**Background**

Our company disinfects rooms in clinics and care homes. After cleaning, each room is treated with UV-C light while nobody is in it. Staff now push lamp stands from spot to spot. We need a UV-C disinfection robot that drives itself indoors, stops at set points and lights its lamps. By day the same base should carry goods, so the lamp module must come off. We run the machines ourselves and pay for every repair.

**Goals**

- At least 125 W of installed UV-C lamp power, concentrated on one chosen surface at a time, covering heights from 0.6 to 1.5 m.
- Use the tubes we stock: 36 W, T8, G13 caps, 1199 mm between cap faces.
- Lamp module of at most 20 kg, for two people to lift off.
- Without the module, carry a 600 x 400 mm basket; 25 kg on the deck.
- One hour of driving and irradiating per charge.
- At least 2 km/h on the level; climb 5% ramps; cross 10 mm thresholds.
- Change tubes without touching wiring, and a drive wheel without taking the drive apart.

**Constraints**

- At most 850 mm long, 550 mm wide and 1900 mm high; at most 65 kg with the module.
- Turn on the spot within a circle of 900 mm.
- Indoor use on dry or freshly mopped floors; IP40.
- Stop before a stair edge from full speed, also on a damp floor.
- Slow down near obstacles, and stop when touched at the front or rear.
- Lamps out within 0.5 s when somebody enters the room.
- 100 machines a year.
- A middle-priced product: sound parts where they save repairs, no luxury elsewhere.

# The design

### What the brief asks of the drive

I size the drive at the 65 kg limit. A 5% ramp takes 65 × 9.81 × 0.05 = 32 N, and rolling at 2% adds 13 N, so 45 N in all. If the robot is rocked onto one side, a single drive wheel can take the whole weight, 640 N. That is the load case for axle, arm and suspension stop.

The tubes set the height. With their pins they are 1213 mm long, and they must come out through the front, so the opening is 1220 mm high.

### Layout choices

| Choice | Alternative | Why it loses |
|---|---|---|
| Driven axle at mid-length, two castors at each end | Driven wheels 100 mm from the rear | The front is then 665 mm from the axle and sweeps at least 1.33 m; the chosen layout sweeps 0.81 m |
| Sprung drive wheels, rigid castors | Everything rigid | With the front castors on a 10 mm sill, the drive wheels hang 10 × 310/530 = 5.8 mm off the floor |
| | Sprung castors | The tall lamp housing rocks |
| Motor ahead of the wheel, with a gear pair | Motor on the wheel's axis | Two motors of 142 mm would cross the space of the battery, and the gearbox would carry the wheel |
| Lamps facing one way, robot turns to aim | All-round column | The same tubes spread their light over every direction |
| Inverter in the module | Inverter in the base | Staff would handle a 230 V plug; now only 24 V crosses it |

### Keeping the drive wheels on the floor

Each wheel sits on an 80 mm arm that swings about the motor's own axis, so the gears stay in mesh. Travel is 12 mm up and down. A spring presses each axle with 4.1 N/mm × 25 mm = 103 N.

- **Push:** 2.9 N m rated at each wheel gives 2 × 2.9/0.075 = 77 N; the peak of 6 N m gives 160 N.
- **Grip:** the arms trail, so driving forward loads the tyres and braking unloads them. At a friction of 0.3, braking or reversing leaves 2 × 0.3 × 103/(1 + 0.3 × 67/80) = 49 N. That only just covers the 45 N of the ramp.
- **Speed:** 110 rpm × 38/42 = 99.5 rpm, or 2.8 km/h without load.
- **Gear:** at peak the acetal teeth carry 6/0.042 = 143 N, and 143/(8 × 2 × 0.4) = 22 MPa in bending, still to be checked against acetal's fatigue limit.
- **Axle:** the tyre's middle lies 38 mm outside the arm. 640 N × 38 mm on a 15 mm axle with an M8 thread inside gives about 80 MPa. Two 6002 bearings straddle the tyre's middle. Side force, the notch at the axle's collar, and arm and stop pin under the same 640 N are yet to be calculated.
- **Parking:** each motor has a spring-applied brake.

### A battery that is also ballast

24 V × 54 Ah is 1296 Wh, or 4.5 h at 290 W. An hour needs far less. The pack weighs 11 kg and lies between 30 and 240 mm above the floor. Its weight also holds the castors down against the wheel springs: at 50 kg, one side lifts at (490 − 206) N × 0.126 m = 36 N m. A pack a quarter of the size would save about 8 kg and leave 26 N m. I keep the large pack.

### The lamp module

Four tubes give 144 W. They sit in pairs in two folded reflectors. A guard of 39 wires, 2 mm thick at 30.5 mm pitch, stands 15 mm in front of the glass and takes knocks, though a finger still fits between the wires; they shade 2/30.5 = 7% of the opening. Two extruded uprights join the front frame to the rear panel.

Four cones under the foot find their holes in the deck from 6 mm off. Two screws and two knobs lock the module. Between the lips nothing stands above the deck's floor, so the basket lies flat.

### Touch, edges and people

The skirt is a floating ring with a 13 mm stroke fore and aft and 4 mm sideways. At 0.1 m/s it needs 2.5 mm to trip, 4 mm of delay and about 3 mm to stop on a dry floor at 50 kg. Scanner and sonars slow the robot to that speed first. At 65 kg on a damp floor the stop takes 0.1² × 65/(2 × 49) = 6.6 mm, 13.1 mm in all, so there the controller must slow it further.

Two infrared sensors behind the nameplate look down at 30° and meet the floor 450 mm ahead of the front castors' contact. The laser scanner turns in the gap between cover and deck.

Stop buttons, bumper switches and a watchdog signal act on one safety relay, which drops motors, lamps and the brakes' feed.

### Making 100 a year

No part justifies an injection mould at this volume.

| Pieces | Material | Process and what it asks |
|---|---|---|
| Chassis, deck, trays, foot, front frame, rear panel | Aluminium 5052 | Laser and bend; one inside radius for each sheet range |
| Drive brackets, bumper bars | Steel S235 | Laser, bar also bent; zinc |
| Swing arms | Aluminium 6061 | Milled from 12.7 mm plate |
| Axles, sleeves; stop pins | Stainless 303; 42CrMo4 | Turned |
| Wheel gears, pinions | Acetal, C45 | Turned and hobbed |
| End covers, skirt halves | ABS, 3 mm | Vacuum formed and routed; needs draft and round edges |
| Hood, side panels, skirt doors | ABS, 3 mm | Laser cut; hood and doors bent hot |
| Uprights | Aluminium 6063 | Extruded, sawn, drilled |
| Reflectors | Aluminium 1050 | Laser and bend |
| Guard | Stainless 304 | Cut and tack-welded |
| Gear covers; drop-sensor holder | PETG; PA12 | Printed |

Bought: gear motors with brake and encoder, wheels, castors, bearings, battery, PC, sensors, contactors, safety relay, inverter, ballasts and lampholders.

### Leads that move, and leads near UV

Motor, brake and encoder leads hang in slack bows from the chassis to the motors' tails, which turn only 8.6° each way. These leads and the bumper switches' pass the chassis in rubber grommets, each through a tight hole of its own, and get their plugs or terminals afterwards. Lamp wires run behind the reflectors, out of the light. Board sockets differ by series and pin count; those that accept the same plug share a pin-out. Two studs at the rear take the charging contacts.

### Assembly and repair

Rails, castors and finished drive units go on the chassis first, then bumper, trays and battery, pillars and hood, end covers, deck, wheels and side panels. The module is built apart and lowered on. Tubes and guard go in last, from the front.

- **Tubes:** eight screws free the guard, and the tubes twist out.
- **Wheel:** four screws free the side panel, four the skirt's door and four the wheel.

### Check against the brief

| Target | Verdict |
|---|---|
| 125 W on one surface, 0.6 to 1.5 m | Met: 144 W, opening from 0.46 to 1.68 m |
| Stocked tubes | Met: G13 holders 1200 mm apart, opening 1220 mm for 1213 mm over the pins |
| Module 20 kg | To be weighed: estimate 17 kg, with a handle for each of two people |
| Basket, 25 kg | Basket met: 618 x 459 mm between lips. Load to be tested |
| One hour | Met by calculation: 4.5 h |
| 2 km/h | Met: capped at 2.2 km/h, of the 2.8 km/h that the motors reach unloaded |
| 5% ramp | Met by calculation on a dry floor: 45 N needed, 77 N rated. To be tested in reverse on a damp floor, where the tyres pass about 49 N |
| 10 mm threshold | Missed from rest at 65 kg, and at 50 kg on a damp floor; with a run-up to be tested; see below |
| Tube and wheel change | Met: 8 screws for the guard, 12 for a wheel; wiring and gears stay as they are |
| 850 x 550 x 1900 mm | Met: 765 x 495 x 1720 mm, over the lock knobs |
| 900 mm circle | Met: 810 mm |
| 65 kg | To be weighed: estimate 50 kg |
| IP40 | Missed at the lamp opening, whose guard leaves gaps of 28.5 mm. To be tested for the rest of the base and the inverter box, with 0.8 mm mesh behind their vents and grommets tight around each lead through the chassis, where plain bushings would stay open. FEP film, which passes UV-C, must cover the lamp opening and come off with the guard; how its rim closes to under 1 mm is to be worked out, and the light lost in it, and by tubes that run warmer behind it, is to be tested |
| Stair edge | Met by calculation with the speed capped at 0.6 m/s: 0.30 m of the 0.45 m seen, at 65 kg on a damp floor. To be tested; see below |
| Slow near obstacles, stop on touch | To be tested; holds only after slowing to 0.1 m/s, and further at 65 kg on a damp floor. Missed above the skirt, see below |
| Lamps out in 0.5 s | Missed in the blind spots, see below; elsewhere to be tested, designed for 0.2 s |
| Middle price | Not costed: parts and labour at 100 a year are to be priced, and the buyer asked for a limit |

Trade-offs and open faults:

- **Threshold from rest:** the two front castors, if they carry half the castor load, need about 130 N at 50 kg, and 200 N at 65 kg. The motors give 160 N at peak, but a damp floor passes only about 80 N, so the robot needs a run-up there, and at 65 kg on any floor. In reverse the tyres pass only about 80 N even on a dry floor, so it crosses thresholds forwards. The controller backs off for the run-up: at 0.6 m/s, 65 × 0.6²/2 = 12 J face the 2.2 J of lifting the front castors. Larger castors and firmer wheel springs are to be worked out with the wider base, so that it also starts from rest.
- **Stopping on a damp floor:** from 2.8 km/h at 58 kg, the base with a full deck, 49 N would stop it, with 0.1 s of delay, in about 0.44 m of the 0.45 m seen. At 65 kg it would take 0.48 m. The controller therefore caps the speed at 0.6 m/s, which gives 0.06 + 0.6² × 65/(2 × 49) = 0.30 m. The rear sensors see only 0.05 m, so in reverse it keeps to 0.15 m/s, which takes 0.015 + 0.15² × 65/(2 × 80) = 0.024 m.
- **Sideways touch:** 4 mm of stroke suits only 0.025 m/s, so it turns at speed only where the scanner sees its circle free.
- **Sideways push:** the castors stand only 252 mm apart. One side lifts at an estimated 36 N m, or about 30 N at a height of 1.2 m. The robot then leans until a drive wheel meets its stop; whether it stands there is to be tested. The castors must move outward on a wider base, and the drop sensors' aim with them; how far, within 550 mm and the 900 mm circle, is to be worked out and proved by push and tilt tests.
- **Blind spots:** each front post hides about 10° from the scanner, and the camera looks only forward. Someone standing still behind the robot can be missed, so staff check the room and close it before the lamps are lit. More cameras must cover every side, the posts' shadows included, and cut the lamps likewise; their number is to be worked out.
- **Touch above the skirt:** the skirt ends 82 mm above the floor, so a low shelf can strike the covers, and a table top the lamp housing, unfelt. Contact strips on covers, deck and housing must stop the robot too.

The model that follows doesn't have the film, the wider base with its castors, wheel springs and drop sensors, the added cameras or the contact strips yet. All four hold up its release.

design.py (build123d, millimetres) builds the pieces and their assembly, and ends with product, the parts list, where each made piece names the folder of its shop programs. Its other words: bodies: what moves as one, the first standing still; joins: how the copies of a body hold; joints: a tree, each at 0 in the pose drawn; stops: copies that meet at the end of a range; loops: pins that close a linkage; couples: gears, screws, belts and cables; followers: pushed along until they touch; rolls: how it runs on the floor; springs: their two ends; cables: drawn only; order: each copy with the way it comes from, and how far; show: about six seconds of the product at work; along: threaded on before the wire is fixed; carries: the load of its use; yearly: how many are made in a year; spec: the ratings, loads, sizes and flows of such a product; drives: what moves each axis; tools: tool points with their payload. Part 1 of 5:

FILE: design.py
"""Indoor transport robot with a removable UV-C lamp module. The front is toward -y, the drive axle lies at y = 0."""

import functools
import math

from build123d import *


sin = lambda a: math.sin(math.radians(a))
cos = lambda a: math.cos(math.radians(a))
tan = lambda a: math.tan(math.radians(a))
UP = (Align.CENTER, Align.CENTER, Align.MIN)
DOWN = (Align.CENTER, Align.CENTER, Align.MAX)
X, Y, Z = Vector(1, 0, 0), Vector(0, 1, 0), Vector(0, 0, 1)
FLIP, QUARTER = Rot(180, 0, 0), Rot(0, 0, 90)
SIDES = (-1, 1)  # left, right; also front, rear

# Stock sheet and holes
FOIL, SLIM, LIGHT, THIN, SHEET, STOUT, PLATE, HEAVY = 0.61, 0.91, 1.21, 1.52, 1.9, 2.28, 3.04, 4.76
PLATE_R = 4  # inside radius of bends in STOUT and PLATE; thinner sheet bends at 2
SHEET_R = 2
EDGE_BREAK, FOIL_BREAK, BREAK_FROM = 0.3, 0.2, 80  # blanks too large for the tumbler are brushed in the flat: their outline, and openings from that length of rim
CLEAR = {3: 3.4, 4: 4.5, 5: 5.5, 6: 6.6, 8: 9}
PITCH = {3: 0.5, 4: 0.7, 5: 0.8, 6: 1, 8: 1.25}
TAPPING_D, TAPPING_PILOT = 4.2, 3
CLINCH_HOLE = 5.4  # for a self-clinching nut M4
PANEL_HOLE = 22.3  # 22 mm control gear, IEC 60947-5-1
VENT_L, VENT_W, VENT_STEP, VENT_SLOTS, MESH_L, MESH_W, MESH_T = 120, 5, 12, 5, 136, 68, 0.5  # every air opening, and the mesh behind it

# Covers
BASE_L, BASE_W, BASE_H = 765, 464, 432
WALL = 3
BODY_X, BODY_Y, BODY_Z0, BODY_Z1 = 229, 369, 86, 346
LEAN, DRAFT = 1.5, 3
CROWN_R, CORNER_R, EDGE_R, BLEND_R = 1200, 95, 10, 7
SEAM_Y, SEAM_Z, SEAM_GAP, SIDE_VENT_Z = 240, 312, 0.8, 253
TIE_W, TIE_END, TIE_SCREW_V, TIE_SCREW_END = 36, 24, 9, 14  # the strips behind the seams of hood and side panels
FACET_Y, FACET_ANGLE = 296, 27
SMILE_Z, SMILE_R, SMILE_ANGLE, SMILE_DEPTH = 220, 1000, 50, 8
BAND_Z, BAND_H, BAND_DEPTH, BAND_END = 144, 52, 7, 44
SONAR_D, SONAR_TURNS = 18.5, (-26, 0, 26)
LIGHT_X, LIGHT_V, LIGHT_L, LIGHT_W, WINDOW_R = 105, -26, 110, 22, 4
LIGHT_FLANGE_L, LIGHT_FLANGE_W, LIGHT_FLANGE_T, LIGHT_SCREWS, LIGHT_GAP, LIGHT_PADS = 133, 28, 7, 121, 8, 4.2
EYE_Z, EYE_W, EYE_H, EYE_R = 288, 40, 23, 7
NAME_Z, NAME_W, NAME_H, NAME_T, NAME_TURN = 194, 109, 27, 1.5, 2.35
DROP_WINDOW_W, DROP_WINDOW_H, DROP_FLANGE = 80, 21, (112, 32, 2)  # the front drop sensors look out through the nameplate, which passes infrared
DROP_AIM, DROP_DIP, DROP_TOE, DROP_BACK = (20, NAME_Z - 1), 30, 25, 33  # their beams cross, and meet the floor in the castors' tracks
DROP_CASE, DROP_HOLES, DROP_LENSES, DROP_WALL, DROP_BORE = (13, 29.5, 13.5), 37, 19, 2.5, 9
CONSOLE_Y, CONSOLE_ANGLE = 312, 72  # the rear's sloping face
DISPLAY_V, DISPLAY_W, DISPLAY_H, DISPLAY_SCREWS = -77, 173, 101, (182, 80)
BUTTON_X, STOP_V, MAIN_V, PUSH_XS = 140, -32, -80, (118, 160)  # all stay inside the pressed bumper
STUD_TURN, STUD_D, STUD_H, STUD_L, STUD_NECK = 3.5, 24, 6, 20, (4.6, 2.5)  # charging studs in the rear band
LUG_W, LUG_L, LUG_H, LUG_TURN = 16, 24, 10, 4.6
MOUNT_W, MOUNT_HOLES, MOUNT_SIDE_Y, MOUNT_HOOD_Y = 26, ((-7.5, 15), (7.5, 15)), 255, 218  # the blocks that the covers are screwed to

# Bumper
SKIRT_Z0, SKIRT_Z1, SKIRT_CORNER, SKIRT_EDGE, SKIRT_DRAFT = 21, 82, 100, 6, 3
LIP_X, LIP_Y, LIP_CORNER = 216, 357, 65  # opening in the skirt's top
DOOR_Y, SPLICE_L, SPLICE_H, SPLICE_Z, SPLICE_HOLES = 155, 48, 36, 54, (24, 18)  # a door beside each wheel joins the skirt's two halves
SKIRT_SCREW_X, SKIRT_SCREW_Y = 107, 362
BUMP, BAR_Y, BAR_TOP, BAR_TAB_W, EAR_END = 13, 280, 98.5, 24, 348  # travel fore and aft; the bar's tab and two ears
BAR_WINDOW = (110, 56, 325)  # width, length and distance from the axle
GLIDE_X, GLIDE_Y, GLIDE_STEM, GLIDE_D, GLIDE_T, GLIDE_CHAMFER, GLIDE_GAP, GLIDE_WASHER = 43, 332, 12, 48, 4, 1, 0.3, 1  # the bar lies on two glides that hang through its window
GUIDE_X, GUIDE_Z, GUIDE_L, SIDE_GUIDE_L, GUIDE_HOLE = 24, 91, 70, 30, 8.5
BUMP_SPRING = dict(wire=1.2, outer=13, active_coils=10, free_length=52, fitted_length=35)  # 1.1 N/mm
SIDE_SPRING = dict(wire=1, outer=12, active_coils=6, free_length=33, fitted_length=24)  # 1.1 N/mm
SPRING_L, SIDE_SPRING_L = BUMP_SPRING["fitted_length"], SIDE_SPRING["fitted_length"]
SLIDER_L, SLIDER_W, SLIDER_H, SLIDER_THREAD = 108, GUIDE_L - SPRING_L - BUMP, 16, 14
CAM_X, CAM_W, CAM_L, CAM_NOSE, CAM_R = 45, 9, 39, 5, 4  # the slider's two cams, with noses of 45 degrees
SLIDER_Y, EAR_X, SIDE_BUMP = BAR_Y + 1 + SLIDER_W / 2, SLIDER_L / 2 + SIDE_SPRING_L, SIDE_GUIDE_L - SIDE_SPRING_L - SHEET
BLOCK_L, BLOCK_W, BLOCK_SCREW_X = 68, 18, 10
BLOCK_Y = SLIDER_Y - SLIDER_W / 2 - SPRING_L
SWITCH_X, END_SWITCH_Y, SIDE_SWITCH_Y = 59.5, 250.3, 338  # V3 microswitches; their rollers stand about 1 off the cams and the ears
SWITCH_T, SWITCH_HOLES, SWITCH_SET = 10.3, ((-11.1, 5.15), (11.1, -5.15)), 1.5  # in slots that set them each way

# Chassis
CHASSIS_Z, CHASSIS_INSET = 100, 4.2  # its rim comes within 0.8 of the covers
CHASSIS_TOP = CHASSIS_Z + HEAVY
GLIDE_L = CHASSIS_Z - (SKIRT_Z1 - WALL - SHEET) + GLIDE_GAP + GLIDE_T
RAIL_X, RAIL_W, RAIL_H, RAIL_L = 100, 20, 25, 650
RAIL_TOP = CHASSIS_TOP + RAIL_H
CASTOR_YS, CASTOR_D, CASTOR_TRAIL, CASTOR_HOLES = (-250, 280), 75, 30, (51.5, 61.5)
CASTOR_X = RAIL_X + CASTOR_HOLES[0] / 2
BAY_X, BAY_YS, BAY_TOP = 109.5, (-128, 84), 208  # the wheel bays, open to the sides
BAY_FOOT, BAY_SCREW_XS = 16, (130, 190)
BATTERY_W, BATTERY_L, BATTERY_H, BATTERY_Y, BATTERY_Z = 168, 260, 210, 90, 30
BATTERY_TOP = BATTERY_Z + BATTERY_H
STRAP_W, PAD_T, PAD_SQUEEZE = 40, 6, 2
STRAP_Z = BATTERY_TOP + PAD_T - PAD_SQUEEZE
CRADLE_X, CRADLE_SCREW_YS, RAIL_SCREW_Y = BATTERY_W / 2 + 1, (-24, BATTERY_Y, 200), -160
TRAY_X, TRAY_TOP = 178, RAIL_TOP + PLATE
TRAY_SCREW_YS = (CASTOR_YS[0], RAIL_SCREW_Y, CASTOR_YS[1])
FEED_X, FEED_Y, FEED_D, LEAD_D, INLET_Y = 45, -186, 20, 10, -108  # grommets for what hangs under the chassis; the air inlet
FEED_LEADS = ((5, -3, 2.4), (5, 3, 2.4), (-3, 4, 2.4), (-3, -4, 3))  # outward and rearward of a feed's middle, and diameter: two motor leads, brake, encoder
REAR_DROP, REAR_DROP_TURN = (198, 299), 28  # the rear drop sensors look straight down, outside the castors' sweep
SPEAKER_AT, SPEAKER_HOLES = (186, 150), 53

# Electrical units: middle, case and fixing holes
PC = dict(at=(0, -264), size=(117, 112, 40), holes=(132, 80), ribs=12)
CONVERTER = dict(at=(-145, -262), size=(54, 74, 30), holes=(0, 88), ribs=6, terminals=3)
DRIVER = dict(at=(145, -262), size=(56, 76, 24), holes=(0, 90), ribs=6, terminals=4)
CONTACTOR = dict(at=(-60, 274), size=(45, 58, 57), holes=(0, 72), terminals=4)
CONTACTOR_STEP = 56
SAFETY = dict(at=(58, 274), size=(60, 70, 80), holes=(0, 84), terminals=8)
BUSBAR = dict(at=(-145, 274), size=(54, 60, 30), holes=(0, 74), terminals=5)
FUSE = dict(at=(145, 274), size=(36, 56, 24), holes=(0, 70), terminals=2)
EAR_T = 2
BOARD_Y, BOARD_L, BOARD_W, BOARD_T, BOARD_HOLES, BOARD_LIFT = -112, 164, 84, 1.6, ((154, 74), (0, 40)), 12
SOCKET_ROW, SOCKET_STEP = 32, 16
SOCKET_NAMES = (("front drops", "left light", "front sonars", "left brake", "pc", "right brake", "right light", "driver"),
                ("left encoder", "supply", "rear sonars", "rear drops", "release", "module", "safety", "enable", "right encoder"))
BOARD_SOCKETS = {name: (SOCKET_STEP * (k - (len(names) - 1) / 2), row * SOCKET_ROW) for row, names in zip(SIDES, SOCKET_NAMES) for k, name in enumerate(names)}

# Drive units; an _X is a distance from the robot's middle
WHEEL_D, WHEEL_W, TRACK = 150, 36, 380
MODULE, PINION_TEETH, GEAR_TEETH, GEAR_W, BACKLASH = 2, 38, 42, 8, 0.12
ARM_L, ARM_ANGLE, SWING = MODULE * (PINION_TEETH + GEAR_TEETH) / 2, 6, 8.6
AXLE_Z = WHEEL_D / 2
PIVOT_Y, PIVOT_Z = -ARM_L * cos(ARM_ANGLE), AXLE_Z - ARM_L * sin(ARM_ANGLE)
BRACKET_X, BRACKET_SCREW_YS = RAIL_X + RAIL_W / 2, (-108, -70, 70)  # all clear of the wheel
ARM_X, ARM_T, ARM_POCKET, ARM_R, ARM_TIP_R = 139, 12.7, 8, 32, 18
JOURNAL, BUSH_D, BUSH_L, SHIM_T, END_FLOAT = 50, 55, 40, 1, 0.1
HOUSING_D, HOUSING_FLANGE, HOUSING_FLANGE_T, HOUSING_PCD = 63, 88, 8, 78
HOUSING_X = ARM_X - SHIM_T - END_FLOAT - BUSH_L
SLEEVE_L, SLEEVE_BORE, SLEEVE_FLOOR = 57, 42.4, 3
CLIP_X = HOUSING_X - SHIM_T - END_FLOAT
MOTOR_X = ARM_X + ARM_POCKET - SLEEVE_FLOOR
MOTOR_D, GEARBOX_L, MOTOR_L, MOTOR_PILOT, MOTOR_PCD, SHAFT_D, SHAFT_FLAT, SHAFT_L = 42, 50, 67, 25, 32, 8, 3, 22
BRAKE_D, BRAKE_L, ENCODER_L, MOTOR_TERMINALS = 22, 15, 10, 27.6  # brake and encoder sit on the motor's tail
GEAR_X, PINION_HUB, PINION_HUB_L = 160, 22, 7.6
BEARING_BORE, BEARING_D, BEARING_W, BEARING_XS, BEARING_FIT = 15, 32, 9, (172, 195), 0.02  # 6002-2RS
AXLE_COLLAR, AXLE_COLLAR_L, AXLE_SHOULDER = 24, 6, 19
HUB_D, HUB_BORE, HUB_FLANGE, HUB_FLANGE_T, HUB_PCD, HUB_L, HUB_NOSE = 40, 27, 66, 10, 53, 48, 1.5
WHEEL_WEB = 6
GEAR_RING_D, FELT_D, FELT_T = 64, 78, 3
CASE_X, CASE_TOP, CASE_WALL, CASE_ROOM, CASE_BOSS = ARM_X + ARM_T + SHEET, 171, 1.6, 2, 7  # the gear case
PLATE_SCREW_AT, PLATE_SCREW_PITCH = 45, 24
PIN_D, PIN_L, PIN_FLANGE, PIN_FLANGE_T, PIN_SUNK = 10, 34, 24, 4, 2  # the stop pin; half of its flange lies in the arm
PIN_STUD, PIN_NECK, PIN_KEY, PIN_SOCKET = 14, (6.3, 2), 6, 5
STRUT_X, STRUT_Z, STRUT_ROD, STRUT_GUIDE, STRUT_SEATS = 127, 190, 8, 12.6, (13, 14)
STRUT_ROD_L, STRUT_TUBE_L, STRUT_TAIL = 74, 60, 10
STRUT_SPRING = dict(wire=2.4, outer=19, active_coils=18, free_length=113, fitted_length=STRUT_Z - AXLE_Z - sum(STRUT_SEATS))  # 4.1 N/mm: 103 N as it stands, 54 N at full droop

# Deck and what carries it
POST_X, POST_Y, POST_D = 137, 160, 25
DECK_Z, DECK_Y, DECK_LIP_W, DECK_SIDE = 391, 312, 352, (-275, 290)
DECK_TOP = DECK_Z + PLATE
BRIDGE_TOP, BRIDGE_L, BRIDGE_W, BRIDGE_H = BODY_Z1 - WALL, 320, 88, 32
SPIGOT_D, SPIGOT_L, PILLAR_THREAD = 16, 10, 20
PILLAR_L = BRIDGE_TOP - PLATE - CHASSIS_TOP
SCANNER_D, SCANNER_H, SCANNER_FOOT, SCANNER_HOLES = 70, 42, 18, 36
CAMERA_SIZE, CAMERA_Y, CAMERA_HOLES, CAMERA_SCREW_Z = (44, 26, 28), -337, 24, 322
SOCKET_AT, SOCKET_D, PLUG_HOLE = (178, 205), 20, 36  # the module's socket sits in the hood, under a hole in the deck
DECK_SINK, DECK_HOLE = 17.9, 14  # for ISO 10642 M8 heads, which lie flush
LOCATOR_YS, LOCATOR_D, LOCATOR_TIP, LOCATOR_L, LOCATOR_PLAY, LOCATOR_THREAD = (-286, 265), 20, 8, 15, 0.3, 9  # set down, the module leans 14 degrees before it tips
LOCK_YS, LOCK_Z, LOCK_STANDOFF, LOCK_PLAY, LOCK_HOLE = (-255, 270), 419, 12, 0.3, 8
COLLAR_D, COLLAR_CHAMFER, STANDOFF_D = 28, 5, 8.7

# Lamp module
HOUSE_X, HOUSE_Y, HOUSE_TOP = 217, -280, 1720
HOUSE_BACK = HOUSE_Y + 110
OPENING_W, OPENING_H, OPENING_Z = 340, 1220, 456
LAMP_Z = OPENING_Z + OPENING_H / 2
UPRIGHT_Z0, UPRIGHT_Z1, UPRIGHT_T, UPRIGHT_FRONT, UPRIGHT_BACK, UPRIGHT_BACK_T = 402, 1716, 2.2, 44, 22, 4.4
LID_LIP, LID_SCREW = 26, (-200, 1703)
GUARD_CELLS, GUARD_WIRE, RIB_XS, RIB_W = 40, 2, (-108.5, -77.5, 77.5, 108.5), 8
GUARD_STEP = OPENING_H / GUARD_CELLS
WIRE_ZS = [OPENING_Z + k * GUARD_STEP for k in range(1, GUARD_CELLS)]
cell_middles = lambda *cells: [OPENING_Z + GUARD_STEP * (cell + 0.5) for cell in cells]
FRAME_STUD_X, FRAME_STUD_ZS, STUD_HOLE = 186, cell_middles(0, 12, 27, 39), 7
GUARD_W, GUARD_L, LEG_W, LEG_ZS = OPENING_W - 2, OPENING_H - 4, 10, cell_middles(3, 14, 25, 36)  # the guard passes through the opening; its ribs have legs
STRIP_X, STRIP_W, TAB_W, GUARD_LUG_X, GUARD_SCREW_X = 151.5, 10, 16, 155, 162  # its side strips and their tabs lie in the frame's shadow
TAB_NECK = 0.4  # the tabs' bends start clear of the strip's broken edge
STRIP_Y = HOUSE_Y + SHEET + UPRIGHT_T
WIRE_Y = STRIP_Y + SHEET_R + 3
FEELER_AT, FEELER_D = (201, 1699), 12  # the sensor that guards against overhanging wall units
FIXTURE_X, TUBE_OFF, TUBE_Y = 93, 34, HOUSE_Y + 38
TUBE_D, TUBE_L, CAP_L, TUBE_PINS = 26, 1199, 12, 12.7  # T8 with G13 caps, IEC 60061
HOLDER_REACH, HOLDER_T, HOLDER_SCREW = 23, 9.5, 15.5
HOLDER_Z = TUBE_L / 2 + 0.5
MIRROR_Y, MIRROR_SCREWS = TUBE_Y + HOLDER_REACH, (566, 596)
MIRROR_SECTION = [(50, 0), (64, 7), (78, 29), (92, 29)]  # across, and forward of the reflector's back
BATTEN_L, BATTEN_X, BATTEN_FLANGE, BATTEN_SCREWS = 1246, 53, 74, (65, (-560, 0, 560))
BALLAST = dict(size=(30, 260, 28), holes=(0, 274))
PANEL_Y, PANEL_SCREW_X, PANEL_SCREW_ZS = HOUSE_BACK - THIN, 205, [440 + 250 * k for k in range(6)]
PANEL_FEED_Z, PANEL_FEED_D, PANEL_STOP_Z = 422, 16, 1250
FEED_SPREAD, FEED_DROP = 2.5, 4.2  # two signal leads and an earth wire share the middle grommet
PANEL_VENT_ZS = (-380, 480)  # from the lamps' middle
HANDLE_X, HANDLE_Z, HANDLE_HOLES, HANDLE_D, HANDLE_H = 181, 900, 128, 10, 40  # on the back, level with the module's centre of mass
FOOT_TOP, FOOT_YS = DECK_TOP + STOUT, (HOUSE_Y + 3, 290)
TOE_W, TOE_R = 40, 12  # the foot's two toes carry the front locators, behind the deck's lip
CHEEK_Z, CHEEK_SLOPE = 597, 15
CHEEK_SCREWS = [(y, z) for y in (-245, -205) for z in (455, 575)]
BOX_Y, BOX_SCREWS, GLAND_Z = 145, (70, 270), 478  # inverter box
BOX_X, BOX_LIP_TOP, BOX_SIDE_W = HOUSE_X - 0.4, CHEEK_Z + 14, 24  # its cover comes within 0.4 of the cheeks
GASKET_L, GASKET_W, GASKET_T, GASKET_GAP = 433, 15, 3, 2  # foam behind the cover's lip, and under its rear wall and the rear panel
BOX_VENT_Z, CHEEK_VENT = 450, (-60, 480)  # air goes in at the back and out at the sides
INVERTER = dict(at=(-60, -20), size=(190, 105, 56), holes=(206, 70), ribs=20)
RELAY = dict(at=(140, 20), size=(40, 50, 44), holes=(0, 64), terminals=4)
MAINS_BLOCK = dict(at=(0, -112), size=(60, 26, 24), holes=(76, 0), terminals=6)
EARTH_AT = {"foot": (-175, -115), "frame": (-60, 418), "panel": (45, 480), "box": (80, 430)}  # x with y or z


# ---- Places and shared features

def at(point, normal=Z, across=None):
    """The place at `point` whose z is `normal`."""
    return Plane(origin=Vector(point), x_dir=across, z_dir=normal).location


def grid(middle, pitch):
    """The two or four holes of a fixing pattern."""
    return sorted({(middle[0] + i * pitch[0] / 2, middle[1] + j * pitch[1] / 2) for i in SIDES for j in SIDES})


def ring_of(pcd, start=45):
    return [(pcd / 2 * cos(start + 90 * k), pcd / 2 * sin(start + 90 * k)) for k in range(4)]


def holes(d, depth, points, normal=Z):
    """Holes in the part being built, from each point against `normal`."""
    with Locations(*[at(p, normal) for p in points]):
        Cylinder(d / 2, depth, align=DOWN, mode=Mode.SUBTRACT)


def blind_hole(d, depth, place):
    """A drilled hole with its point, down the -z of `place`."""
    with Locations(place):
        Cylinder(d / 2, depth, align=DOWN, mode=Mode.SUBTRACT)
    with Locations(place * Pos(0, 0, -depth)):
        Cone(0, d / 2, d / 2 / tan(59), align=DOWN, mode=Mode.SUBTRACT)


def tapped_hole(d, thread, place):
    """A blind thread; its core is drilled three pitches deeper."""
    with Locations(place):
        Cylinder(d / 2, thread, align=DOWN, mode=Mode.SUBTRACT)
    blind_hole(round(d - PITCH[d] + 0.01, 1), thread + 3 * PITCH[d], place)


def turned(*outline):
    """A body turned about z from its (radius, z) outline; a third number chamfers that corner."""
    with BuildPart() as body:
        with BuildSketch(Plane.XZ) as section:
            Polygon(*[p[:2] for p in outline], align=None)
            for r, z, size in [p for p in outline if len(p) == 3]:
                chamfer(section.vertices().sort_by_distance((r, z, 0))[0], size)
        revolve(axis=Axis.Z)
    return body.part


def folded(root, angle, r):
    """The inner face of a flange. `root` lies on the sheet where the bend starts: x along it, y outward, z to the side it folds to."""
    return Plane(root.from_local_coords((0, r * sin(angle), r * (1 - cos(angle)))), root.x_dir, root.z_dir * cos(angle) - root.y_dir * sin(angle))


def flange(root, width, length, t, r, angle=90, corner=0):
    """A bend and the flat of `length` beyond it."""
    with BuildPart() as part:
        with BuildSketch(Plane(root.origin, root.x_dir, -root.y_dir)):
            Rectangle(width, t, align=(Align.CENTER, Align.MAX))
        revolve(axis=Axis(root.origin + root.z_dir * r, root.x_dir), revolution_arc=angle)
        if length:
            with BuildSketch(folded(root, angle, r)) as flat:
                Rectangle(width, length, align=(Align.CENTER, Align.MIN))
                if corner:
                    fillet(flat.vertices().group_by(Axis.Y)[-1], corner)
            extrude(amount=-t)
    return part.part


def root(point, outward, toward):
    """Where a bend starts on a sheet's face."""
    return Plane(Vector(point), Vector(outward).cross(toward), toward)


def bent_section(points, t, r):
    """The section of a bent strip: one face runs through `points`, the metal lies on their left."""
    points = [Vector(p) for p in points]
    ways = [(b - a).normalized() for a, b in zip(points, points[1:])]
    lefts = [Z.cross(w) for w in ways]
    other = [points[0] + lefts[0] * t, *(p + (a + b) * (t / (1 + a.dot(b))) for p, a, b in zip(points[1:], lefts, lefts[1:])), points[-1] + lefts[-1] * t]
    with BuildSketch() as section:
        with BuildLine():
            Polyline(*points, *other[::-1], close=True)
        make_face()
        for near, far, a, b in zip(points[1:], other[1:], ways, ways[1:]):
            outer, inner = (near, far) if a.cross(b).Z > 0 else (far, near)
            fillet(section.vertices().sort_by_distance(inner)[0], r)
            fillet(section.vertices().sort_by_distance(outer)[0], r + t)
    return section.sketch


def creases(part, where):
    """The sharp edges of a body that `where` accepts."""
    faces = {}
    for face in part.faces():
        for edge in face.edges():
            faces.setdefault(edge, []).append(face)
    return [edge for edge, pair in faces.items() if len(pair) == 2 and where(edge) and pair[0].normal_at(edge @ 0.5).get_angle(pair[1].normal_at(edge @ 0.5)) > 5]


def break_edges(part, t, size):
    """Breaks the cut edges of the sheet being built, on both faces; a size of 0 leaves it as it is cut. Holes for screws, studs and grommets keep their full seat."""
    if size:
        seats = {edge for face in part.faces() for rim in face.inner_wires() if rim.length < BREAK_FROM for edge in rim.edges()}
        chamfer(creases(part, lambda edge: edge not in seats and abs(edge.length - t) > 0.001 and not (edge.is_closed and edge.length < BREAK_FROM)), size)


def vent(*places):
    """Air slots in the sketch being built."""
    with Locations(*places), GridLocations(0, VENT_STEP, 1, VENT_SLOTS):
        SlotOverall(VENT_L, VENT_W, mode=Mode.SUBTRACT)


def cut_circles(d, points):
    with Locations(*[tuple(p)[:2] for p in points]):
        Circle(d / 2, mode=Mode.SUBTRACT)


def both_halves(half):
    return [(-x, y) for x, y in half[::-1]] + list(half)


# ---- Covers

def corner_centre(half_w, tip, corner, crown, draft=0):
    """The middle of a plan's corner arc, and how far the crown has turned where the two meet."""
    x, y = half_w - corner, 0
    for _ in range(6):
        y = crown - tip - math.sqrt((crown - corner) ** 2 - x * x)
        x = half_w - corner / cos(draft) + (y + SEAM_Y) * tan(draft)
    return x, y, math.degrees(math.asin(x / (crown - corner)))


def nose_plan(half_w, tip, corner, crown, less=0, back=0, draft=0):
    """The plan of one end of the robot, toward -y: a crown, two round corners, and sides that run back to y = -back; all `less` further in."""
    x, y, turn = corner_centre(half_w, tip, corner, crown, draft)
    half_w, tip, corner = half_w - less / cos(draft), tip - less, corner - less
    blend, side = (x + corner * sin(turn), y - corner * cos(turn)), (x + corner * cos(draft), y - corner * sin(draft))
    end = (half_w + (SEAM_Y - back) * tan(draft), -back)
    flip = lambda p: (-p[0], p[1])
    with BuildSketch() as plan:
        with BuildLine():
            ThreePointArc(flip(blend), (0, -tip), blend)
            RadiusArc(blend, side, -corner)
            Polyline(side, end, flip(end), flip(side))
            RadiusArc(flip(side), flip(blend), -corner)
        make_face()
    return plan.sketch


CORNER_X, CORNER_Y, CROWN_TURN = corner_centre(BODY_X, BODY_Y, CORNER_R, CROWN_R, DRAFT)
RUN_OUT = 20  # the formed sheet runs on past the trim lines
ENDS = (Location(), Rot(0, 0, 180))  # front, rear


def skin(turn, z, depth=0):
    """The nose where it faces `turn` degrees off the front, `depth` under its skin; z of the plane points outward."""
    on_crown = abs(turn) <= CROWN_TURN
    centre = Vector(0, CROWN_R - BODY_Y, z) if on_crown else Vector(math.copysign(CORNER_X, turn), CORNER_Y, z)
    out = Vector(sin(turn), -cos(turn), 0)
    normal = out * cos(LEAN) + Z * sin(LEAN)
    radius = (CROWN_R if on_crown else CORNER_R) - (z - BODY_Z0) * tan(LEAN)
    return Plane(centre + out * radius - normal * depth, (cos(turn), sin(turn), 0), normal)


def slope(y, angle, depth=0):
    """A face that falls forward from the height of the top at -y; y of the plane runs uphill."""
    normal = Vector(0, -sin(angle), cos(angle))
    return Plane(Vector(0, -y, BODY_Z1) - normal * depth, X, normal)


facet = lambda x, depth=0: slope(FACET_Y, FACET_ANGLE, depth).location * Pos(x, LIGHT_V, 0)
console = lambda x, v, depth=0: slope(CONSOLE_Y, CONSOLE_ANGLE, depth).location * Pos(x, v, 0)
EYE_Y = skin(0, EYE_Z).origin.Y + SMILE_DEPTH


def leaning_nose(inset, set_back):
    """The plain nose with its leaning walls, `inset` under the skin."""
    less = inset / cos(LEAN) - RUN_OUT * tan(LEAN)
    with BuildPart() as nose:
        with BuildSketch(Plane.XY.offset(BODY_Z0 - RUN_OUT)):
            add(nose_plan(BODY_X, BODY_Y - set_back, CORNER_R, CROWN_R, less, SEAM_Y - RUN_OUT, DRAFT))
        extrude(amount=BODY_Z1 - BODY_Z0 + 2 * RUN_OUT, taper=LEAN)
    return nose.part


def band(inset):
    """The sonar band: a flat-bottomed groove that follows the nose and ends round."""
    floor, rim, over = BAND_DEPTH + inset, BAND_H / 2 + inset * math.sqrt(2), 4
    half = [(rim - floor, -floor), (rim + over, over)]
    across = lambda turn: Plane(skin(turn, BAND_Z).origin, skin(turn, BAND_Z).y_dir, skin(turn, BAND_Z).x_dir)
    arcs = [(-BAND_END, -CROWN_TURN, -CORNER_X, CORNER_Y), (-CROWN_TURN, CROWN_TURN, 0, CROWN_R - BODY_Y), (CROWN_TURN, BAND_END, CORNER_X, CORNER_Y)]
    with BuildPart() as groove:
        for start, end, x, y in arcs:
            with BuildSketch(across(start)) as section:
                Polygon(*both_halves(half), align=None)
                fillet(section.vertices().group_by(Axis.Y)[0], BLEND_R + inset)
            revolve(axis=Axis((x, y, 0), Z), revolution_arc=end - start)
        for s in SIDES:
            tip = skin(s * BAND_END, BAND_Z)
            with BuildSketch(across(s * BAND_END)) as section:
                Polygon((0, -floor), *half, (0, over), align=None)
                fillet(section.vertices().sort_by_distance(half[0])[0], BLEND_R + inset)
            revolve(axis=Axis(tip.origin, tip.z_dir * -s), revolution_arc=180)
    return groove.part


def capped_nose(inset, face, set_back=0, smile=False):
    """The nose under its top and its sloping `face`, with round edges. With `smile` it is the chin: hollowed from above by a slanting cylinder."""
    with BuildPart() as nose:
        add(leaning_nose(inset, set_back))
        split(bisect_by=slope(SEAM_Y, DRAFT, inset), keep=Keep.BOTTOM)
        split(bisect_by=slope(*face, inset), keep=Keep.BOTTOM)
        if smile:
            axis = Vector(0, cos(SMILE_ANGLE), sin(SMILE_ANGLE))
            with Locations(at(skin(0, SMILE_Z).origin + X.cross(axis) * SMILE_R, axis, X)):
                Cylinder(SMILE_R + inset, 600, mode=Mode.SUBTRACT)
        fillet(creases(nose.part, lambda edge: edge.center().Y < -SEAM_Y and edge.center().Z > BODY_Z0), EDGE_R - inset)
    return nose.part


@functools.cache
def nose_body(inset, front):
    """One end of the body as a solid, `inset` under the skin: the front with its smile and facet, the rear with its console."""
    with BuildPart() as nose:
        if front:
            add(capped_nose(inset, (FACET_Y, FACET_ANGLE), smile=True))
            add(capped_nose(inset, (FACET_Y, FACET_ANGLE), SMILE_DEPTH))
        else:
            add(capped_nose(inset, (CONSOLE_Y, CONSOLE_ANGLE)))
        add(band(inset), mode=Mode.SUBTRACT)
        fillet(creases(nose.part, lambda edge: abs(edge.center().Z - BAND_Z) < BAND_H / 2 + 5), BLEND_R - inset)
    return nose.part


def nose_shell(front):
    with BuildPart() as shell:
        add(nose_body(0, front))
        add(nose_body(WALL, front), mode=Mode.SUBTRACT)
        split(bisect_by=Plane.XY.offset(BODY_Z0))
        split(bisect_by=Plane.XZ.offset(SEAM_Y))
        with Locations(*[skin(turn, BAND_Z, BAND_DEPTH) for turn in SONAR_TURNS]):
            Cylinder(SONAR_D / 2, 4 * WALL, mode=Mode.SUBTRACT)
        with Locations(*NOSE_SCREWS):
            Cylinder(CLEAR[4] / 2, 4 * WALL, mode=Mode.SUBTRACT)
    return shell.part


def make_front_cover():
    with BuildPart() as cover:
        add(nose_shell(True))
        with BuildSketch(*[facet(s * LIGHT_X, -1) for s in SIDES]):
            RectangleRounded(LIGHT_L, LIGHT_W, WINDOW_R)
        extrude(amount=-WALL - 2, mode=Mode.SUBTRACT)
        with BuildSketch(at((0, EYE_Y, EYE_Z), -Y, X)):
            RectangleRounded(EYE_W, EYE_H, EYE_R)
        extrude(amount=2 * WALL, both=True, mode=Mode.SUBTRACT)
        with BuildSketch(skin(0, NAME_Z)):
            RectangleRounded(DROP_WINDOW_W, DROP_WINDOW_H, WINDOW_R)
        extrude(amount=2 * WALL, both=True, mode=Mode.SUBTRACT)
        with Locations(*[skin(s * NAME_TURN, NAME_Z) for s in SIDES]):
            Cylinder(CLEAR[3] / 2, 4 * WALL, mode=Mode.SUBTRACT)
    return cover.part


CONSOLE_HOLES = [(-BUTTON_X, STOP_V), (BUTTON_X, STOP_V), (-BUTTON_X, MAIN_V), *((x, MAIN_V) for x in PUSH_XS)]  # two stop buttons, main switch, reset, brake release


def make_rear_cover():
    with BuildPart() as cover:
        add(nose_shell(False))
        with BuildSketch(console(0, DISPLAY_V, -1)):
            RectangleRounded(DISPLAY_W, DISPLAY_H, WINDOW_R)
        extrude(amount=-WALL - 2, mode=Mode.SUBTRACT)
        with Locations(*[console(x, v) for x, v in grid((0, DISPLAY_V), DISPLAY_SCREWS)]):
            Cylinder(CLEAR[3] / 2, 4 * WALL, mode=Mode.SUBTRACT)
        with Locations(*[console(x, v) for x, v in CONSOLE_HOLES]):
            Cylinder(PANEL_HOLE / 2, 4 * WALL, mode=Mode.SUBTRACT)
        with Locations(*[skin(s * STUD_TURN, BAND_Z, BAND_DEPTH) for s in SIDES]):
            Cylinder(CLEAR[6] / 2, 4 * WALL, mode=Mode.SUBTRACT)
    return cover.part


side_x = lambda z: BODY_X - (z - BODY_Z0) * tan(LEAN)


def side_wall(s, z=SEAM_Z, depth=0):
    """The body's flank at height z, `depth` under its skin; z of the plane points outward, y up."""
    normal = Vector(s * cos(LEAN), 0, sin(LEAN))
    return Plane(Vector(s * side_x(z), 0, z) - normal * depth, Y * s, normal)


def make_hood():
    """The top of the body, bent hot over a form."""
    hem = SEAM_Z + SEAM_GAP / 2
    with BuildPart() as hood:
        with BuildSketch(Plane.XZ):
            add(bent_section(both_halves([(side_x(BODY_Z1), BODY_Z1), (side_x(hem), hem)])[::-1], WALL, EDGE_R - WALL))
        extrude(amount=SEAM_Y - SEAM_GAP, both=True)
        holes(POST_D + 1.5, WALL, [(x, y, BODY_Z1) for x, y in grid((0, 0), (2 * POST_X, 2 * POST_Y))])
        holes(SCANNER_D + 1.5, WALL, [(0, -POST_Y, BODY_Z1)])
        holes(SOCKET_D + 0.3, WALL, [(*SOCKET_AT, BODY_Z1)])
        with Locations(*HOOD_SCREWS):
            Cylinder(CLEAR[4] / 2, 4 * WALL, mode=Mode.SUBTRACT)
    return hood.part


def make_side_panel():  # four screws open the way to the fuses and the rear cover's leads; with the skirt's door off, to a wheel
    wall = side_wall(1)
    with BuildPart() as panel:
        with BuildSketch():
            with Locations((0, -SEAM_GAP / 2)):
                Rectangle(2 * (SEAM_Y - SEAM_GAP), SEAM_Z - BODY_Z0 - SEAM_GAP / 2, align=(Align.CENTER, Align.MAX))
            cut_circles(CLEAR[4], [wall.to_local_coords(screw.position) for screw in COVER_SCREWS[-2:] + SIDE_PANEL_SCREWS[-2:]])
            vent((0, SIDE_VENT_Z - SEAM_Z))
        extrude(amount=-WALL)
    return panel.part


# Places on the inner face of a side tie, with z inward: for the end covers, the hood and the side panel
TIE_HALF = SEAM_Y - (SHEET_R + THIN) * tan(DRAFT / 2)
TIE_ROOTS = [root((e * TIE_HALF, 0, -THIN), X * e, -Z) for e in SIDES]
TIE_SEATS = [*(folded(bend, DRAFT, SHEET_R).location * Pos(0, TIE_SCREW_END, 0) for bend in TIE_ROOTS),
             *(Pos(e * MOUNT_HOOD_Y, v, -THIN) * FLIP for v in (TIE_SCREW_V, -TIE_SCREW_V) for e in SIDES)]
TIES = [side_wall(s, depth=WALL).location for s in SIDES]
tie_screws = lambda seats: [tie * seat * Pos(0, 0, -THIN - WALL) * FLIP for tie in TIES for seat in seats]
END_TIE_SCREWS, HOOD_SCREWS, SIDE_PANEL_SCREWS = (tie_screws(TIE_SEATS[k:k + 2]) for k in (0, 2, 4))


def make_side_tie():  # backs the seam of hood and side panel; its ends follow the end covers' draft and hold their tops
    with BuildPart() as tie:
        Box(2 * TIE_HALF, TIE_W, THIN, align=DOWN)
        for bend in TIE_ROOTS:
            add(flange(bend, TIE_W, TIE_END, THIN, SHEET_R, DRAFT, corner=4))
        with Locations(*TIE_SEATS):
            Cylinder(CLINCH_HOLE / 2, THIN, align=DOWN, mode=Mode.SUBTRACT)
    return tie.part


def lug_place(point, turn):
    """A place on the chassis, against the inside of a wall that faces `turn` degrees off the front."""
    return Location((point.X, point.Y, CHASSIS_TOP), (0, 0, turn))


inside_nose = lambda turn: skin(turn, CHASSIS_TOP + WALL * sin(LEAN), WALL)
along_side = lambda s: inside_nose(s * (90 - DRAFT)).origin + Vector(s * tan(DRAFT), 1, 0) * (-MOUNT_SIDE_Y - inside_nose(90 - DRAFT).origin.Y)
HOOD_INSIDE = side_x(CHASSIS_TOP) - WALL / cos(LEAN)
LUGS = [end * lug_place(inside_nose(s * LUG_TURN).origin - inside_nose(s * LUG_TURN).z_dir * 0.03, s * LUG_TURN) for end in ENDS for s in SIDES]
MOUNTS = [*(end * lug_place(along_side(s), s * (90 - DRAFT)) for end in ENDS for s in SIDES),
          *(lug_place(Vector(s * HOOD_INSIDE, e * MOUNT_HOOD_Y), s * 90) for s in SIDES for e in SIDES)]
MOUNT_SCREWS = [(mount * Pos(*hole)).position for mount in MOUNTS for hole in MOUNT_HOLES]
MOUNT_FACE = Plane((0, LUG_H / 2 * tan(LEAN), LUG_H / 2), X, (0, -cos(LEAN), sin(LEAN)))
COVER_SCREWS = [mount * MOUNT_FACE.offset(WALL).location for mount in MOUNTS]
NOSE_SCREWS = COVER_SCREWS[:2] + [screw for screw in END_TIE_SCREWS if screw.position.Y < 0]
LUG_SECTION = [(0, 0), (LUG_L, 0), (LUG_L, LUG_H), (LUG_H * tan(LEAN), LUG_H)]


def bevelled_block(width):
    with BuildPart() as block:
        with BuildSketch(Plane.YZ):
            Polygon(*LUG_SECTION, align=None)
        extrude(amount=width / 2, both=True)
    return block.part


def make_cover_lug():  # cemented into an end cover's nose, which it rests on the chassis
    return bevelled_block(LUG_W)


def make_cover_block():  # stays on the chassis; the cover is screwed to it from outside
    with BuildPart() as block:
        add(bevelled_block(MOUNT_W))
        holes(4, LUG_H, [(x, y, LUG_H) for x, y in MOUNT_HOLES])
        holes(4, LUG_L + 1, [MOUNT_FACE.origin], MOUNT_FACE.z_dir)
    return block.part


def make_light_window():
    """Flush in the facet; its flange is bonded behind it and carries the light board."""
    with BuildPart() as window:
        with BuildSketch():
            RectangleRounded(LIGHT_L - 0.3, LIGHT_W - 0.3, WINDOW_R)
        extrude(amount=WALL)
        with BuildSketch():
            RectangleRounded(LIGHT_FLANGE_L, LIGHT_FLANGE_W, 10)
        extrude(amount=-LIGHT_FLANGE_T)
        holes(3, LIGHT_FLANGE_T, grid((0, 0), (LIGHT_SCREWS, 0)))
    return window.part


def make_light_board():
    with BuildPart() as board:
        with BuildSketch():
            Rectangle(LIGHT_FLANGE_L, LIGHT_W)
            with GridLocations(LIGHT_SCREWS, 0, 2, 1):
                Circle(1.6, mode=Mode.SUBTRACT)
        extrude(amount=BOARD_T)
    return board.part


def make_camera_window():
    with BuildPart() as window:
        with BuildSketch():
            RectangleRounded(EYE_W - 0.3, EYE_H - 0.3, EYE_R - 0.15)
        extrude(amount=WALL)
    return window.part


NAME_R = CROWN_R - (NAME_Z - BODY_Z0) * tan(LEAN)


def make_nameplate():
    """Curved to the crown; black to the eye, it is the drop sensors' window. Its lettering is left off."""
    with BuildPart() as plate:
        with BuildSketch():
            SlotOverall(NAME_W, NAME_H)
        extrude(amount=3 * NAME_T, both=True)
        with BuildSketch(Plane.XZ), Locations((0, -NAME_R)):
            Circle(NAME_R + NAME_T)
            Circle(NAME_R, mode=Mode.SUBTRACT)
        extrude(amount=NAME_H, both=True, mode=Mode.INTERSECT)
        with Locations(*[Location((0, 0, -NAME_R), (0, s * NAME_TURN, 0)) * Pos(0, 0, NAME_R) for s in SIDES]):
            Cylinder(CLEAR[3] / 2, 4 * NAME_T, mode=Mode.SUBTRACT)
    return plate.part


def drop_seat(s):
    """Where a front drop sensor's ears lie; it looks along -z of the place."""
    back = Vector(s * sin(DROP_TOE) * cos(DROP_DIP), cos(DROP_TOE) * cos(DROP_DIP), sin(DROP_DIP))
    return at(skin(s * math.degrees(DROP_AIM[0] / NAME_R), DROP_AIM[1]).origin + back * DROP_BACK, back, back.cross(Z).cross(back))


FRONT_DROPS, DROP_EAR, INSERT_D, INSERT_L = [drop_seat(s) for s in SIDES], 1.5, 4, 4


def make_drop_holder():  # the nameplate's screws clamp it in the cover's window; each lens has a bore of its own up to the plate
    (w, l, deep), (flange_l, flange_w, flange_t), nameplate = DROP_CASE, DROP_FLANGE, skin(0, NAME_Z).location
    seats, crown = [nameplate.inverse() * seat for seat in FRONT_DROPS], at((0, 0, -NAME_R), Y, X)
    with BuildPart() as holder:
        with BuildSketch():
            RectangleRounded(flange_l, flange_w, 6)
        extrude(amount=-4 * WALL)
        with Locations(crown):
            Cylinder(NAME_R - WALL - flange_t, 2 * flange_w, mode=Mode.SUBTRACT)
        with BuildSketch(*[seat * Pos(0, 0, -DROP_EAR) for seat in seats]):
            RectangleRounded(w + 2 * DROP_WALL, DROP_HOLES + INSERT_D + 2 * DROP_WALL, 3)
        extrude(amount=-2 * DROP_BACK)
        with Locations(crown):
            Cylinder(NAME_R - WALL - 0.02, 4 * flange_w, mode=Mode.INTERSECT)
        with BuildSketch(Plane.XY.offset(-1)):
            RectangleRounded(DROP_WINDOW_W - 0.6, DROP_WINDOW_H - 0.6, WINDOW_R)
        extrude(amount=-WALL)
        with Locations(*seats):
            Box(w + 0.6, l + 0.6, deep + 0.5, align=DOWN, mode=Mode.SUBTRACT)
            with GridLocations(0, DROP_LENSES, 1, 2):
                Cylinder(DROP_BORE / 2, 2 * DROP_BACK, align=DOWN, mode=Mode.SUBTRACT)
            with GridLocations(0, DROP_HOLES, 1, 2):
                Cylinder(INSERT_D / 2, DROP_EAR + INSERT_L + 2, align=DOWN, mode=Mode.SUBTRACT)
        with Locations(*[nameplate.inverse() * skin(s * NAME_TURN, NAME_Z, WALL + flange_t).location for s in SIDES]):
            Cylinder(CLEAR[3] / 2, WALL + flange_t, align=UP, mode=Mode.SUBTRACT)
            Cylinder(5, DROP_BACK, align=DOWN, mode=Mode.SUBTRACT)  # room for the nut's socket
    return holder.part


def make_charging_stud():
    neck, neck_l = STUD_NECK
    return turned((0, -STUD_L), (3, -STUD_L, 0.7), (3, -neck_l), (neck / 2, -neck_l), (neck / 2, 0), (STUD_D / 2, 0), (STUD_D / 2, STUD_H, 1), (0, STUD_H))


# ---- Bumper

@functools.cache
def skirt_body(inset, below=0):
    """One end of the skirt as a solid, `inset` under its skin."""
    less, back = inset - below * tan(SKIRT_DRAFT), DOOR_Y - RUN_OUT
    with BuildPart() as body:
        with BuildSketch(Plane.XY.offset(SKIRT_Z0 - below)):
            add(nose_plan(BASE_W / 2, BASE_L / 2, SKIRT_CORNER, CROWN_R, less, back))
        extrude(amount=SKIRT_Z1 - SKIRT_Z0 - inset + below, taper=SKIRT_DRAFT)
        fillet(body.faces().sort_by(Axis.Z)[-1].edges().sort_by(Axis.Y)[:-1], SKIRT_EDGE - inset)
    return body.part


def skirt_wall(s, y):
    """The skirt's flank where a splice lies behind it; z of the place points outward, y up."""
    normal = Vector(s * cos(SKIRT_DRAFT), 0, sin(SKIRT_DRAFT))
    return at((s * (BASE_W / 2 - (SPLICE_Z - SKIRT_Z0) * tan(SKIRT_DRAFT)), y, SPLICE_Z), normal, Y * s)


SKIRT_SCREWS = [(s * SKIRT_SCREW_X, e * SKIRT_SCREW_Y) for e in SIDES for s in SIDES]
SPLICES = [skirt_wall(s, e * DOOR_Y) for e in SIDES for s in SIDES]
flank_screws = lambda s, y: [skirt_wall(s, y) * Pos(0, up * SPLICE_HOLES[1] / 2, 0) for up in SIDES]
SPLICE_SCREWS = [screw for e in SIDES for s in SIDES for screw in flank_screws(s, e * (DOOR_Y + SPLICE_HOLES[0] / 2))]
DOOR_SCREWS = [screw for s in SIDES for e in SIDES for screw in flank_screws(s, e * (DOOR_Y - SPLICE_HOLES[0] / 2))]
lip_opening = lambda: nose_plan(LIP_X, LIP_Y, LIP_CORNER, CROWN_R, back=DOOR_Y - RUN_OUT)


def make_skirt():
    with BuildPart() as skirt:
        add(skirt_body(0))
        add(skirt_body(WALL, 1), mode=Mode.SUBTRACT)
        split(bisect_by=Plane.XZ.offset(DOOR_Y))
        with BuildSketch(Plane.XY.offset(SKIRT_Z1)):
            add(lip_opening())
        extrude(amount=-2 * WALL, mode=Mode.SUBTRACT)
        holes(CLEAR[4], WALL, [(x, y, SKIRT_Z1) for x, y in SKIRT_SCREWS[:2]])
        with Locations(*SPLICE_SCREWS[:4]):
            Cylinder(CLEAR[4] / 2, 4 * WALL, mode=Mode.SUBTRACT)
    return skirt.part


def make_skirt_door():  # bent hot to the skirt's section; without it and the side panel, the wheel slides off its hub
    top = BASE_W / 2 - (SKIRT_Z1 - SKIRT_Z0) * tan(SKIRT_DRAFT)
    with BuildPart() as door:
        with BuildSketch(Plane.XZ):
            add(bent_section([(BASE_W / 2, SKIRT_Z0), (top, SKIRT_Z1), (LIP_X, SKIRT_Z1)], WALL, SKIRT_EDGE - WALL))
        extrude(amount=DOOR_Y - SEAM_GAP / 2, both=True)
        with Locations(*DOOR_SCREWS[4:]):
            Cylinder(CLEAR[4] / 2, 4 * WALL, mode=Mode.SUBTRACT)
    return door.part


def make_skirt_splice():
    with BuildPart() as splice:
        with BuildSketch():
            RectangleRounded(SPLICE_L, SPLICE_H, 4)
            cut_circles(4, grid((0, 0), SPLICE_HOLES))
        extrude(amount=PLATE)
    return splice.part

def make_bumper_bar():  # carries one end of the skirt; its ears ride on the side guides and press the side switches, and its tab meets the stop
    top, start, x, wing = SKIRT_Z1 - WALL, -BAR_Y - SHEET_R, EAR_X - SHEET_R, -SKIRT_SCREW_Y + 8
    rise = BAR_TOP - top - SHEET_R
    with BuildPart() as bar:
        with BuildSketch(Plane.XY.offset(top)) as plan:
            Polygon(*both_halves([(x, start), (x, -EAR_END), (x - 2, -EAR_END), (x - 2, wing), (SKIRT_SCREW_X + 7, wing), (SKIRT_SCREW_X + 7, -SKIRT_SCREW_Y - 4.5), (x, -SKIRT_SCREW_Y - 6)])[::-1], align=None)
            fillet([v for v in plan.vertices() if abs(v.X) > SKIRT_SCREW_X], 2)
            with Locations((0, -BAR_WINDOW[2])):
                RectangleRounded(*BAR_WINDOW[:2], 8, mode=Mode.SUBTRACT)
        extrude(amount=SHEET, dir=-Z)
        add(flange(root((0, start, top), Y, Z), BAR_TAB_W, rise, SHEET, SHEET_R, corner=3))
        for s in SIDES:
            add(flange(root((s * x, (start - EAR_END) / 2, top), X * s, Z), start + EAR_END, rise, SHEET, SHEET_R, corner=3))
            holes(GUIDE_HOLE, SHEET, [(s * EAR_X, -SLIDER_Y, GUIDE_Z)], X * -s)
        holes(CLEAR[4], SHEET, [(s * SKIRT_SCREW_X, -SKIRT_SCREW_Y, top) for s in SIDES])
    return bar.part


SLIDER_BORE = 8.3


def slider_outline():
    face, tip = SLIDER_W / 2, SLIDER_W / 2 + CAM_L + CAM_NOSE
    half = [(SLIDER_L / 2, -face), (SLIDER_L / 2, face), (CAM_X, face), (CAM_X, tip - CAM_NOSE), (CAM_X - CAM_NOSE, tip), (CAM_X - CAM_W, tip), (CAM_X - CAM_W, face)]
    with BuildSketch() as outline:
        Polygon(*both_halves(half), align=None)
        fillet([v for v in outline.vertices() if v.Y == face and abs(v.X) <= CAM_X], CAM_R)
    return outline.sketch


def make_bumper_slider():  # runs fore and aft on two guides, and carries the two on which the bar runs sideways; its cams hold the end switches pressed over the whole stroke
    with BuildPart() as slider:
        extrude(slider_outline(), amount=SLIDER_H / 2, both=True)
        holes(SLIDER_BORE, SLIDER_W, [(s * GUIDE_X, SLIDER_W / 2, 0) for s in SIDES], Y)
        for s in SIDES:
            tapped_hole(6, SLIDER_THREAD, at((s * SLIDER_L / 2, 0, 0), X * s))
    return slider.part


def make_bumper_block():  # carries two guides and, between them, the screw that stops the bar
    with BuildPart() as block:
        Box(BLOCK_L, BLOCK_W, BLOCK_W)
        holes(6, BLOCK_W, [(x, -BLOCK_W / 2, 0) for x in (-GUIDE_X, 0, GUIDE_X)], -Y)
        holes(5, BLOCK_W, [(s * BLOCK_SCREW_X, 0, BLOCK_W / 2) for s in SIDES])
    return block.part


def make_bumper_glide():  # its flange lies under the bar ahead of the side guides over the whole travel, and keeps the skirt level
    return turned((CLEAR[4] / 2, 0), (GLIDE_D / 2, 0), (GLIDE_D / 2, GLIDE_T, GLIDE_CHAMFER), (GLIDE_STEM / 2, GLIDE_T), (GLIDE_STEM / 2, GLIDE_L), (CLEAR[4] / 2, GLIDE_L))


def coil(spring):
    return turned((spring["outer"] / 2 - spring["wire"], 0), (spring["outer"] / 2, 0), (spring["outer"] / 2, spring["fitted_length"]), (spring["outer"] / 2 - spring["wire"], spring["fitted_length"]))


def make_bumper_spring():
    return coil(BUMP_SPRING)


def make_side_spring():
    return coil(SIDE_SPRING)


# ---- Chassis

CASTORS = [(s * CASTOR_X, y) for s in SIDES for y in CASTOR_YS]
CASTOR_BOLTS = [p for castor in CASTORS for p in grid(castor, CASTOR_HOLES)]
INNER_BOLTS = [p for p in CASTOR_BOLTS if abs(p[0]) < CASTOR_X]
OUTER_BOLTS = [p for p in CASTOR_BOLTS if abs(p[0]) > CASTOR_X]
POSTS = grid((0, 0), (2 * POST_X, 2 * POST_Y))
switch_place = lambda x, y, toward: at((x, y, CHASSIS_Z - SWITCH_T / 2), Z * -toward, Y) * Pos(0, 0, -SWITCH_T / 2)  # its roller looks along x, the way of `toward`
SWITCHES = [end * switch_place(s * SWITCH_X, -y, s * out) for end in ENDS for y, out in ((END_SWITCH_Y, -1), (SIDE_SWITCH_Y, 1)) for s in SIDES]
SWITCH_SCREWS = [(switch * Pos(*hole)).position for switch in SWITCHES for hole in SWITCH_HOLES]
BLOCK_SCREWS = grid((0, 0), (2 * BLOCK_SCREW_X, 2 * BLOCK_Y - BLOCK_W))
GLIDES = grid((0, 0), (2 * GLIDE_X, 2 * GLIDE_Y))
BUMPER_LEADS = [(-78, -242), (78, -242), (0, -SIDE_SWITCH_Y)]
LEAD_HOLES = [(e * x, e * y) for e in SIDES for x, y in BUMPER_LEADS]
DROPS = [Location((s * REAR_DROP[0], REAR_DROP[1], CHASSIS_Z), (0, 0, s * REAR_DROP_TURN)) for s in SIDES]
drop_screws = lambda sensors: [sensor * Pos(0, e * DROP_HOLES / 2, 0) for sensor in sensors for e in SIDES]
BAY_SCREWS = [(s * x, y + e * (BAY_FOOT / 2 + 3)) for s in SIDES for x in BAY_SCREW_XS for e, y in zip(SIDES, BAY_YS)]
SPEAKER_SCREWS = grid(SPEAKER_AT, (SPEAKER_HOLES, SPEAKER_HOLES))
on_rails = lambda ys: [(s * RAIL_X, y) for y in ys for s in SIDES]
fixings = lambda unit, shift=0: grid((unit["at"][0] + shift, unit["at"][1]), unit["holes"])
FRONT_UNIT_SCREWS = fixings(PC) + fixings(CONVERTER) + fixings(DRIVER)
REAR_UNIT_SCREWS = fixings(CONTACTOR) + fixings(CONTACTOR, CONTACTOR_STEP) + fixings(SAFETY) + fixings(BUSBAR) + fixings(FUSE)
BOARD_FIXINGS = [hole for pitch in BOARD_HOLES for hole in grid((0, 0), pitch)]
BOARD_SCREWS = [(x, BOARD_Y + y) for x, y in BOARD_FIXINGS]


def make_chassis(edge=EDGE_BREAK):
    y0, y1 = BAY_YS
    with BuildPart() as chassis:
        with BuildSketch(Plane.XY.offset(CHASSIS_Z)):
            add(nose_plan(BODY_X, BODY_Y, CORNER_R, CROWN_R, CHASSIS_INSET, SEAM_Y, DRAFT))
            mirror(about=Plane.XZ)
            Rectangle(2 * (BODY_X - CHASSIS_INSET / cos(DRAFT)), 2 * SEAM_Y)
            with Locations(*[(s * (BAY_X + BASE_W / 2) / 2, (y0 + y1) / 2) for s in SIDES]):
                RectangleRounded(BASE_W / 2 - BAY_X, y1 - y0, 3, mode=Mode.SUBTRACT)
            with Locations((0, BATTERY_Y)):
                RectangleRounded(2 * CRADLE_X + 2, BATTERY_L + 2, 4, mode=Mode.SUBTRACT)
            cut_circles(CLEAR[8], CASTOR_BOLTS + POSTS)
            cut_circles(CLEAR[6], on_rails((RAIL_SCREW_Y, *CRADLE_SCREW_YS)))
            cut_circles(CLEAR[5], BLOCK_SCREWS)
            cut_circles(CLEAR[4], MOUNT_SCREWS + GLIDES)
            cut_circles(4, BAY_SCREWS)
            cut_circles(3, [screw.position for screw in drop_screws(DROPS)] + SPEAKER_SCREWS)
            for switch in SWITCHES:
                with Locations(*[tuple((switch * Pos(*hole)).position)[:2] for hole in SWITCH_HOLES]):
                    SlotCenterToCenter(2 * SWITCH_SET, CLEAR[3], rotation=Plane(switch).y_dir.get_angle(X), mode=Mode.SUBTRACT)
            cut_circles(FEED_D, [(s * FEED_X, FEED_Y) for s in SIDES])
            cut_circles(LEAD_D, LEAD_HOLES + [drop.position for drop in DROPS])
            with Locations(SPEAKER_AT), GridLocations(10, 0, 5, 1):  # sound outlet
                SlotOverall(38, 5, rotation=90, mode=Mode.SUBTRACT)
            vent((0, INLET_Y))
        extrude(amount=HEAVY)
        break_edges(chassis.part, HEAVY, edge)
    return chassis.part


def make_right_wheel_box():
    """Keeps what the tyre throws out of the electronics; the side panel closes it."""
    (y0, y1), inner, edge = BAY_YS, BRACKET_X - 0.3, lambda z: side_x(z) - WALL - 0.6
    x0, x1, high, low = inner + SHEET_R, edge(BAY_TOP + SLIM), BAY_TOP - SHEET_R, CHASSIS_TOP + SLIM + SHEET_R
    with BuildPart() as box:
        with BuildSketch(Plane.XY.offset(BAY_TOP)):
            with Locations(((x0 + x1) / 2, (y0 + y1) / 2)):
                Rectangle(x1 - x0, y1 - y0 - 2 * SHEET_R)
        extrude(amount=SLIM)
        add(flange(root((x0, (y0 + y1) / 2, BAY_TOP), -X, -Z), y1 - y0 - 2 * SHEET_R - 2, 0, SLIM, SHEET_R))
        with BuildSketch(Plane.YZ.offset(inner)):
            with Locations(((y0 + y1) / 2, high)):
                Rectangle(y1 - y0, high - RAIL_TOP - 0.3, align=(Align.CENTER, Align.MAX))
            with Locations((0, RAIL_TOP)):  # passes the strut's nut, against the drive bracket
                SlotCenterToCenter(2 * (STRUT_Z - RAIL_TOP), 13, rotation=90, mode=Mode.SUBTRACT)
        extrude(amount=-SLIM)
        for e, y in zip(SIDES, BAY_YS):
            add(flange(root(((x0 + 1 + x1) / 2, y - e * SHEET_R, BAY_TOP), Y * e, -Z), x1 - x0 - 1, 0, SLIM, SHEET_R))
            with BuildSketch(Plane.XZ.offset(-y)):
                Polygon((BRACKET_X + 0.3, low), (edge(low), low), (x1, high), (BRACKET_X + 0.3, high), align=None)
            extrude(amount=SLIM, dir=Y * e)
            add(flange(root(((BRACKET_X + 0.3 + edge(low)) / 2, y + e * SLIM, low), -Z, Y * e), edge(low) - BRACKET_X - 0.3, BAY_FOOT, SLIM, SHEET_R, corner=3))
        holes(CLEAR[4], SLIM, [(x, y, CHASSIS_TOP + SLIM) for x, y in BAY_SCREWS if x > 0])
    return box.part


def make_left_wheel_box():
    with BuildPart() as box:
        add(make_right_wheel_box())
        mirror(about=Plane.YZ, mode=Mode.REPLACE)
    return box.part


def make_rail():
    with BuildPart() as rail:
        Box(RAIL_W, RAIL_L, RAIL_H, align=UP)
        holes(CLEAR[8], RAIL_H, [(0, y, RAIL_H) for x, y in INNER_BOLTS if x > 0])
        holes(6, RAIL_H, [(0, y, RAIL_H) for y in sorted({*CRADLE_SCREW_YS, *TRAY_SCREW_YS})])
        holes(6, RAIL_W, [(RAIL_W / 2, y, RAIL_H / 2) for y in BRACKET_SCREW_YS], X)
    return rail.part
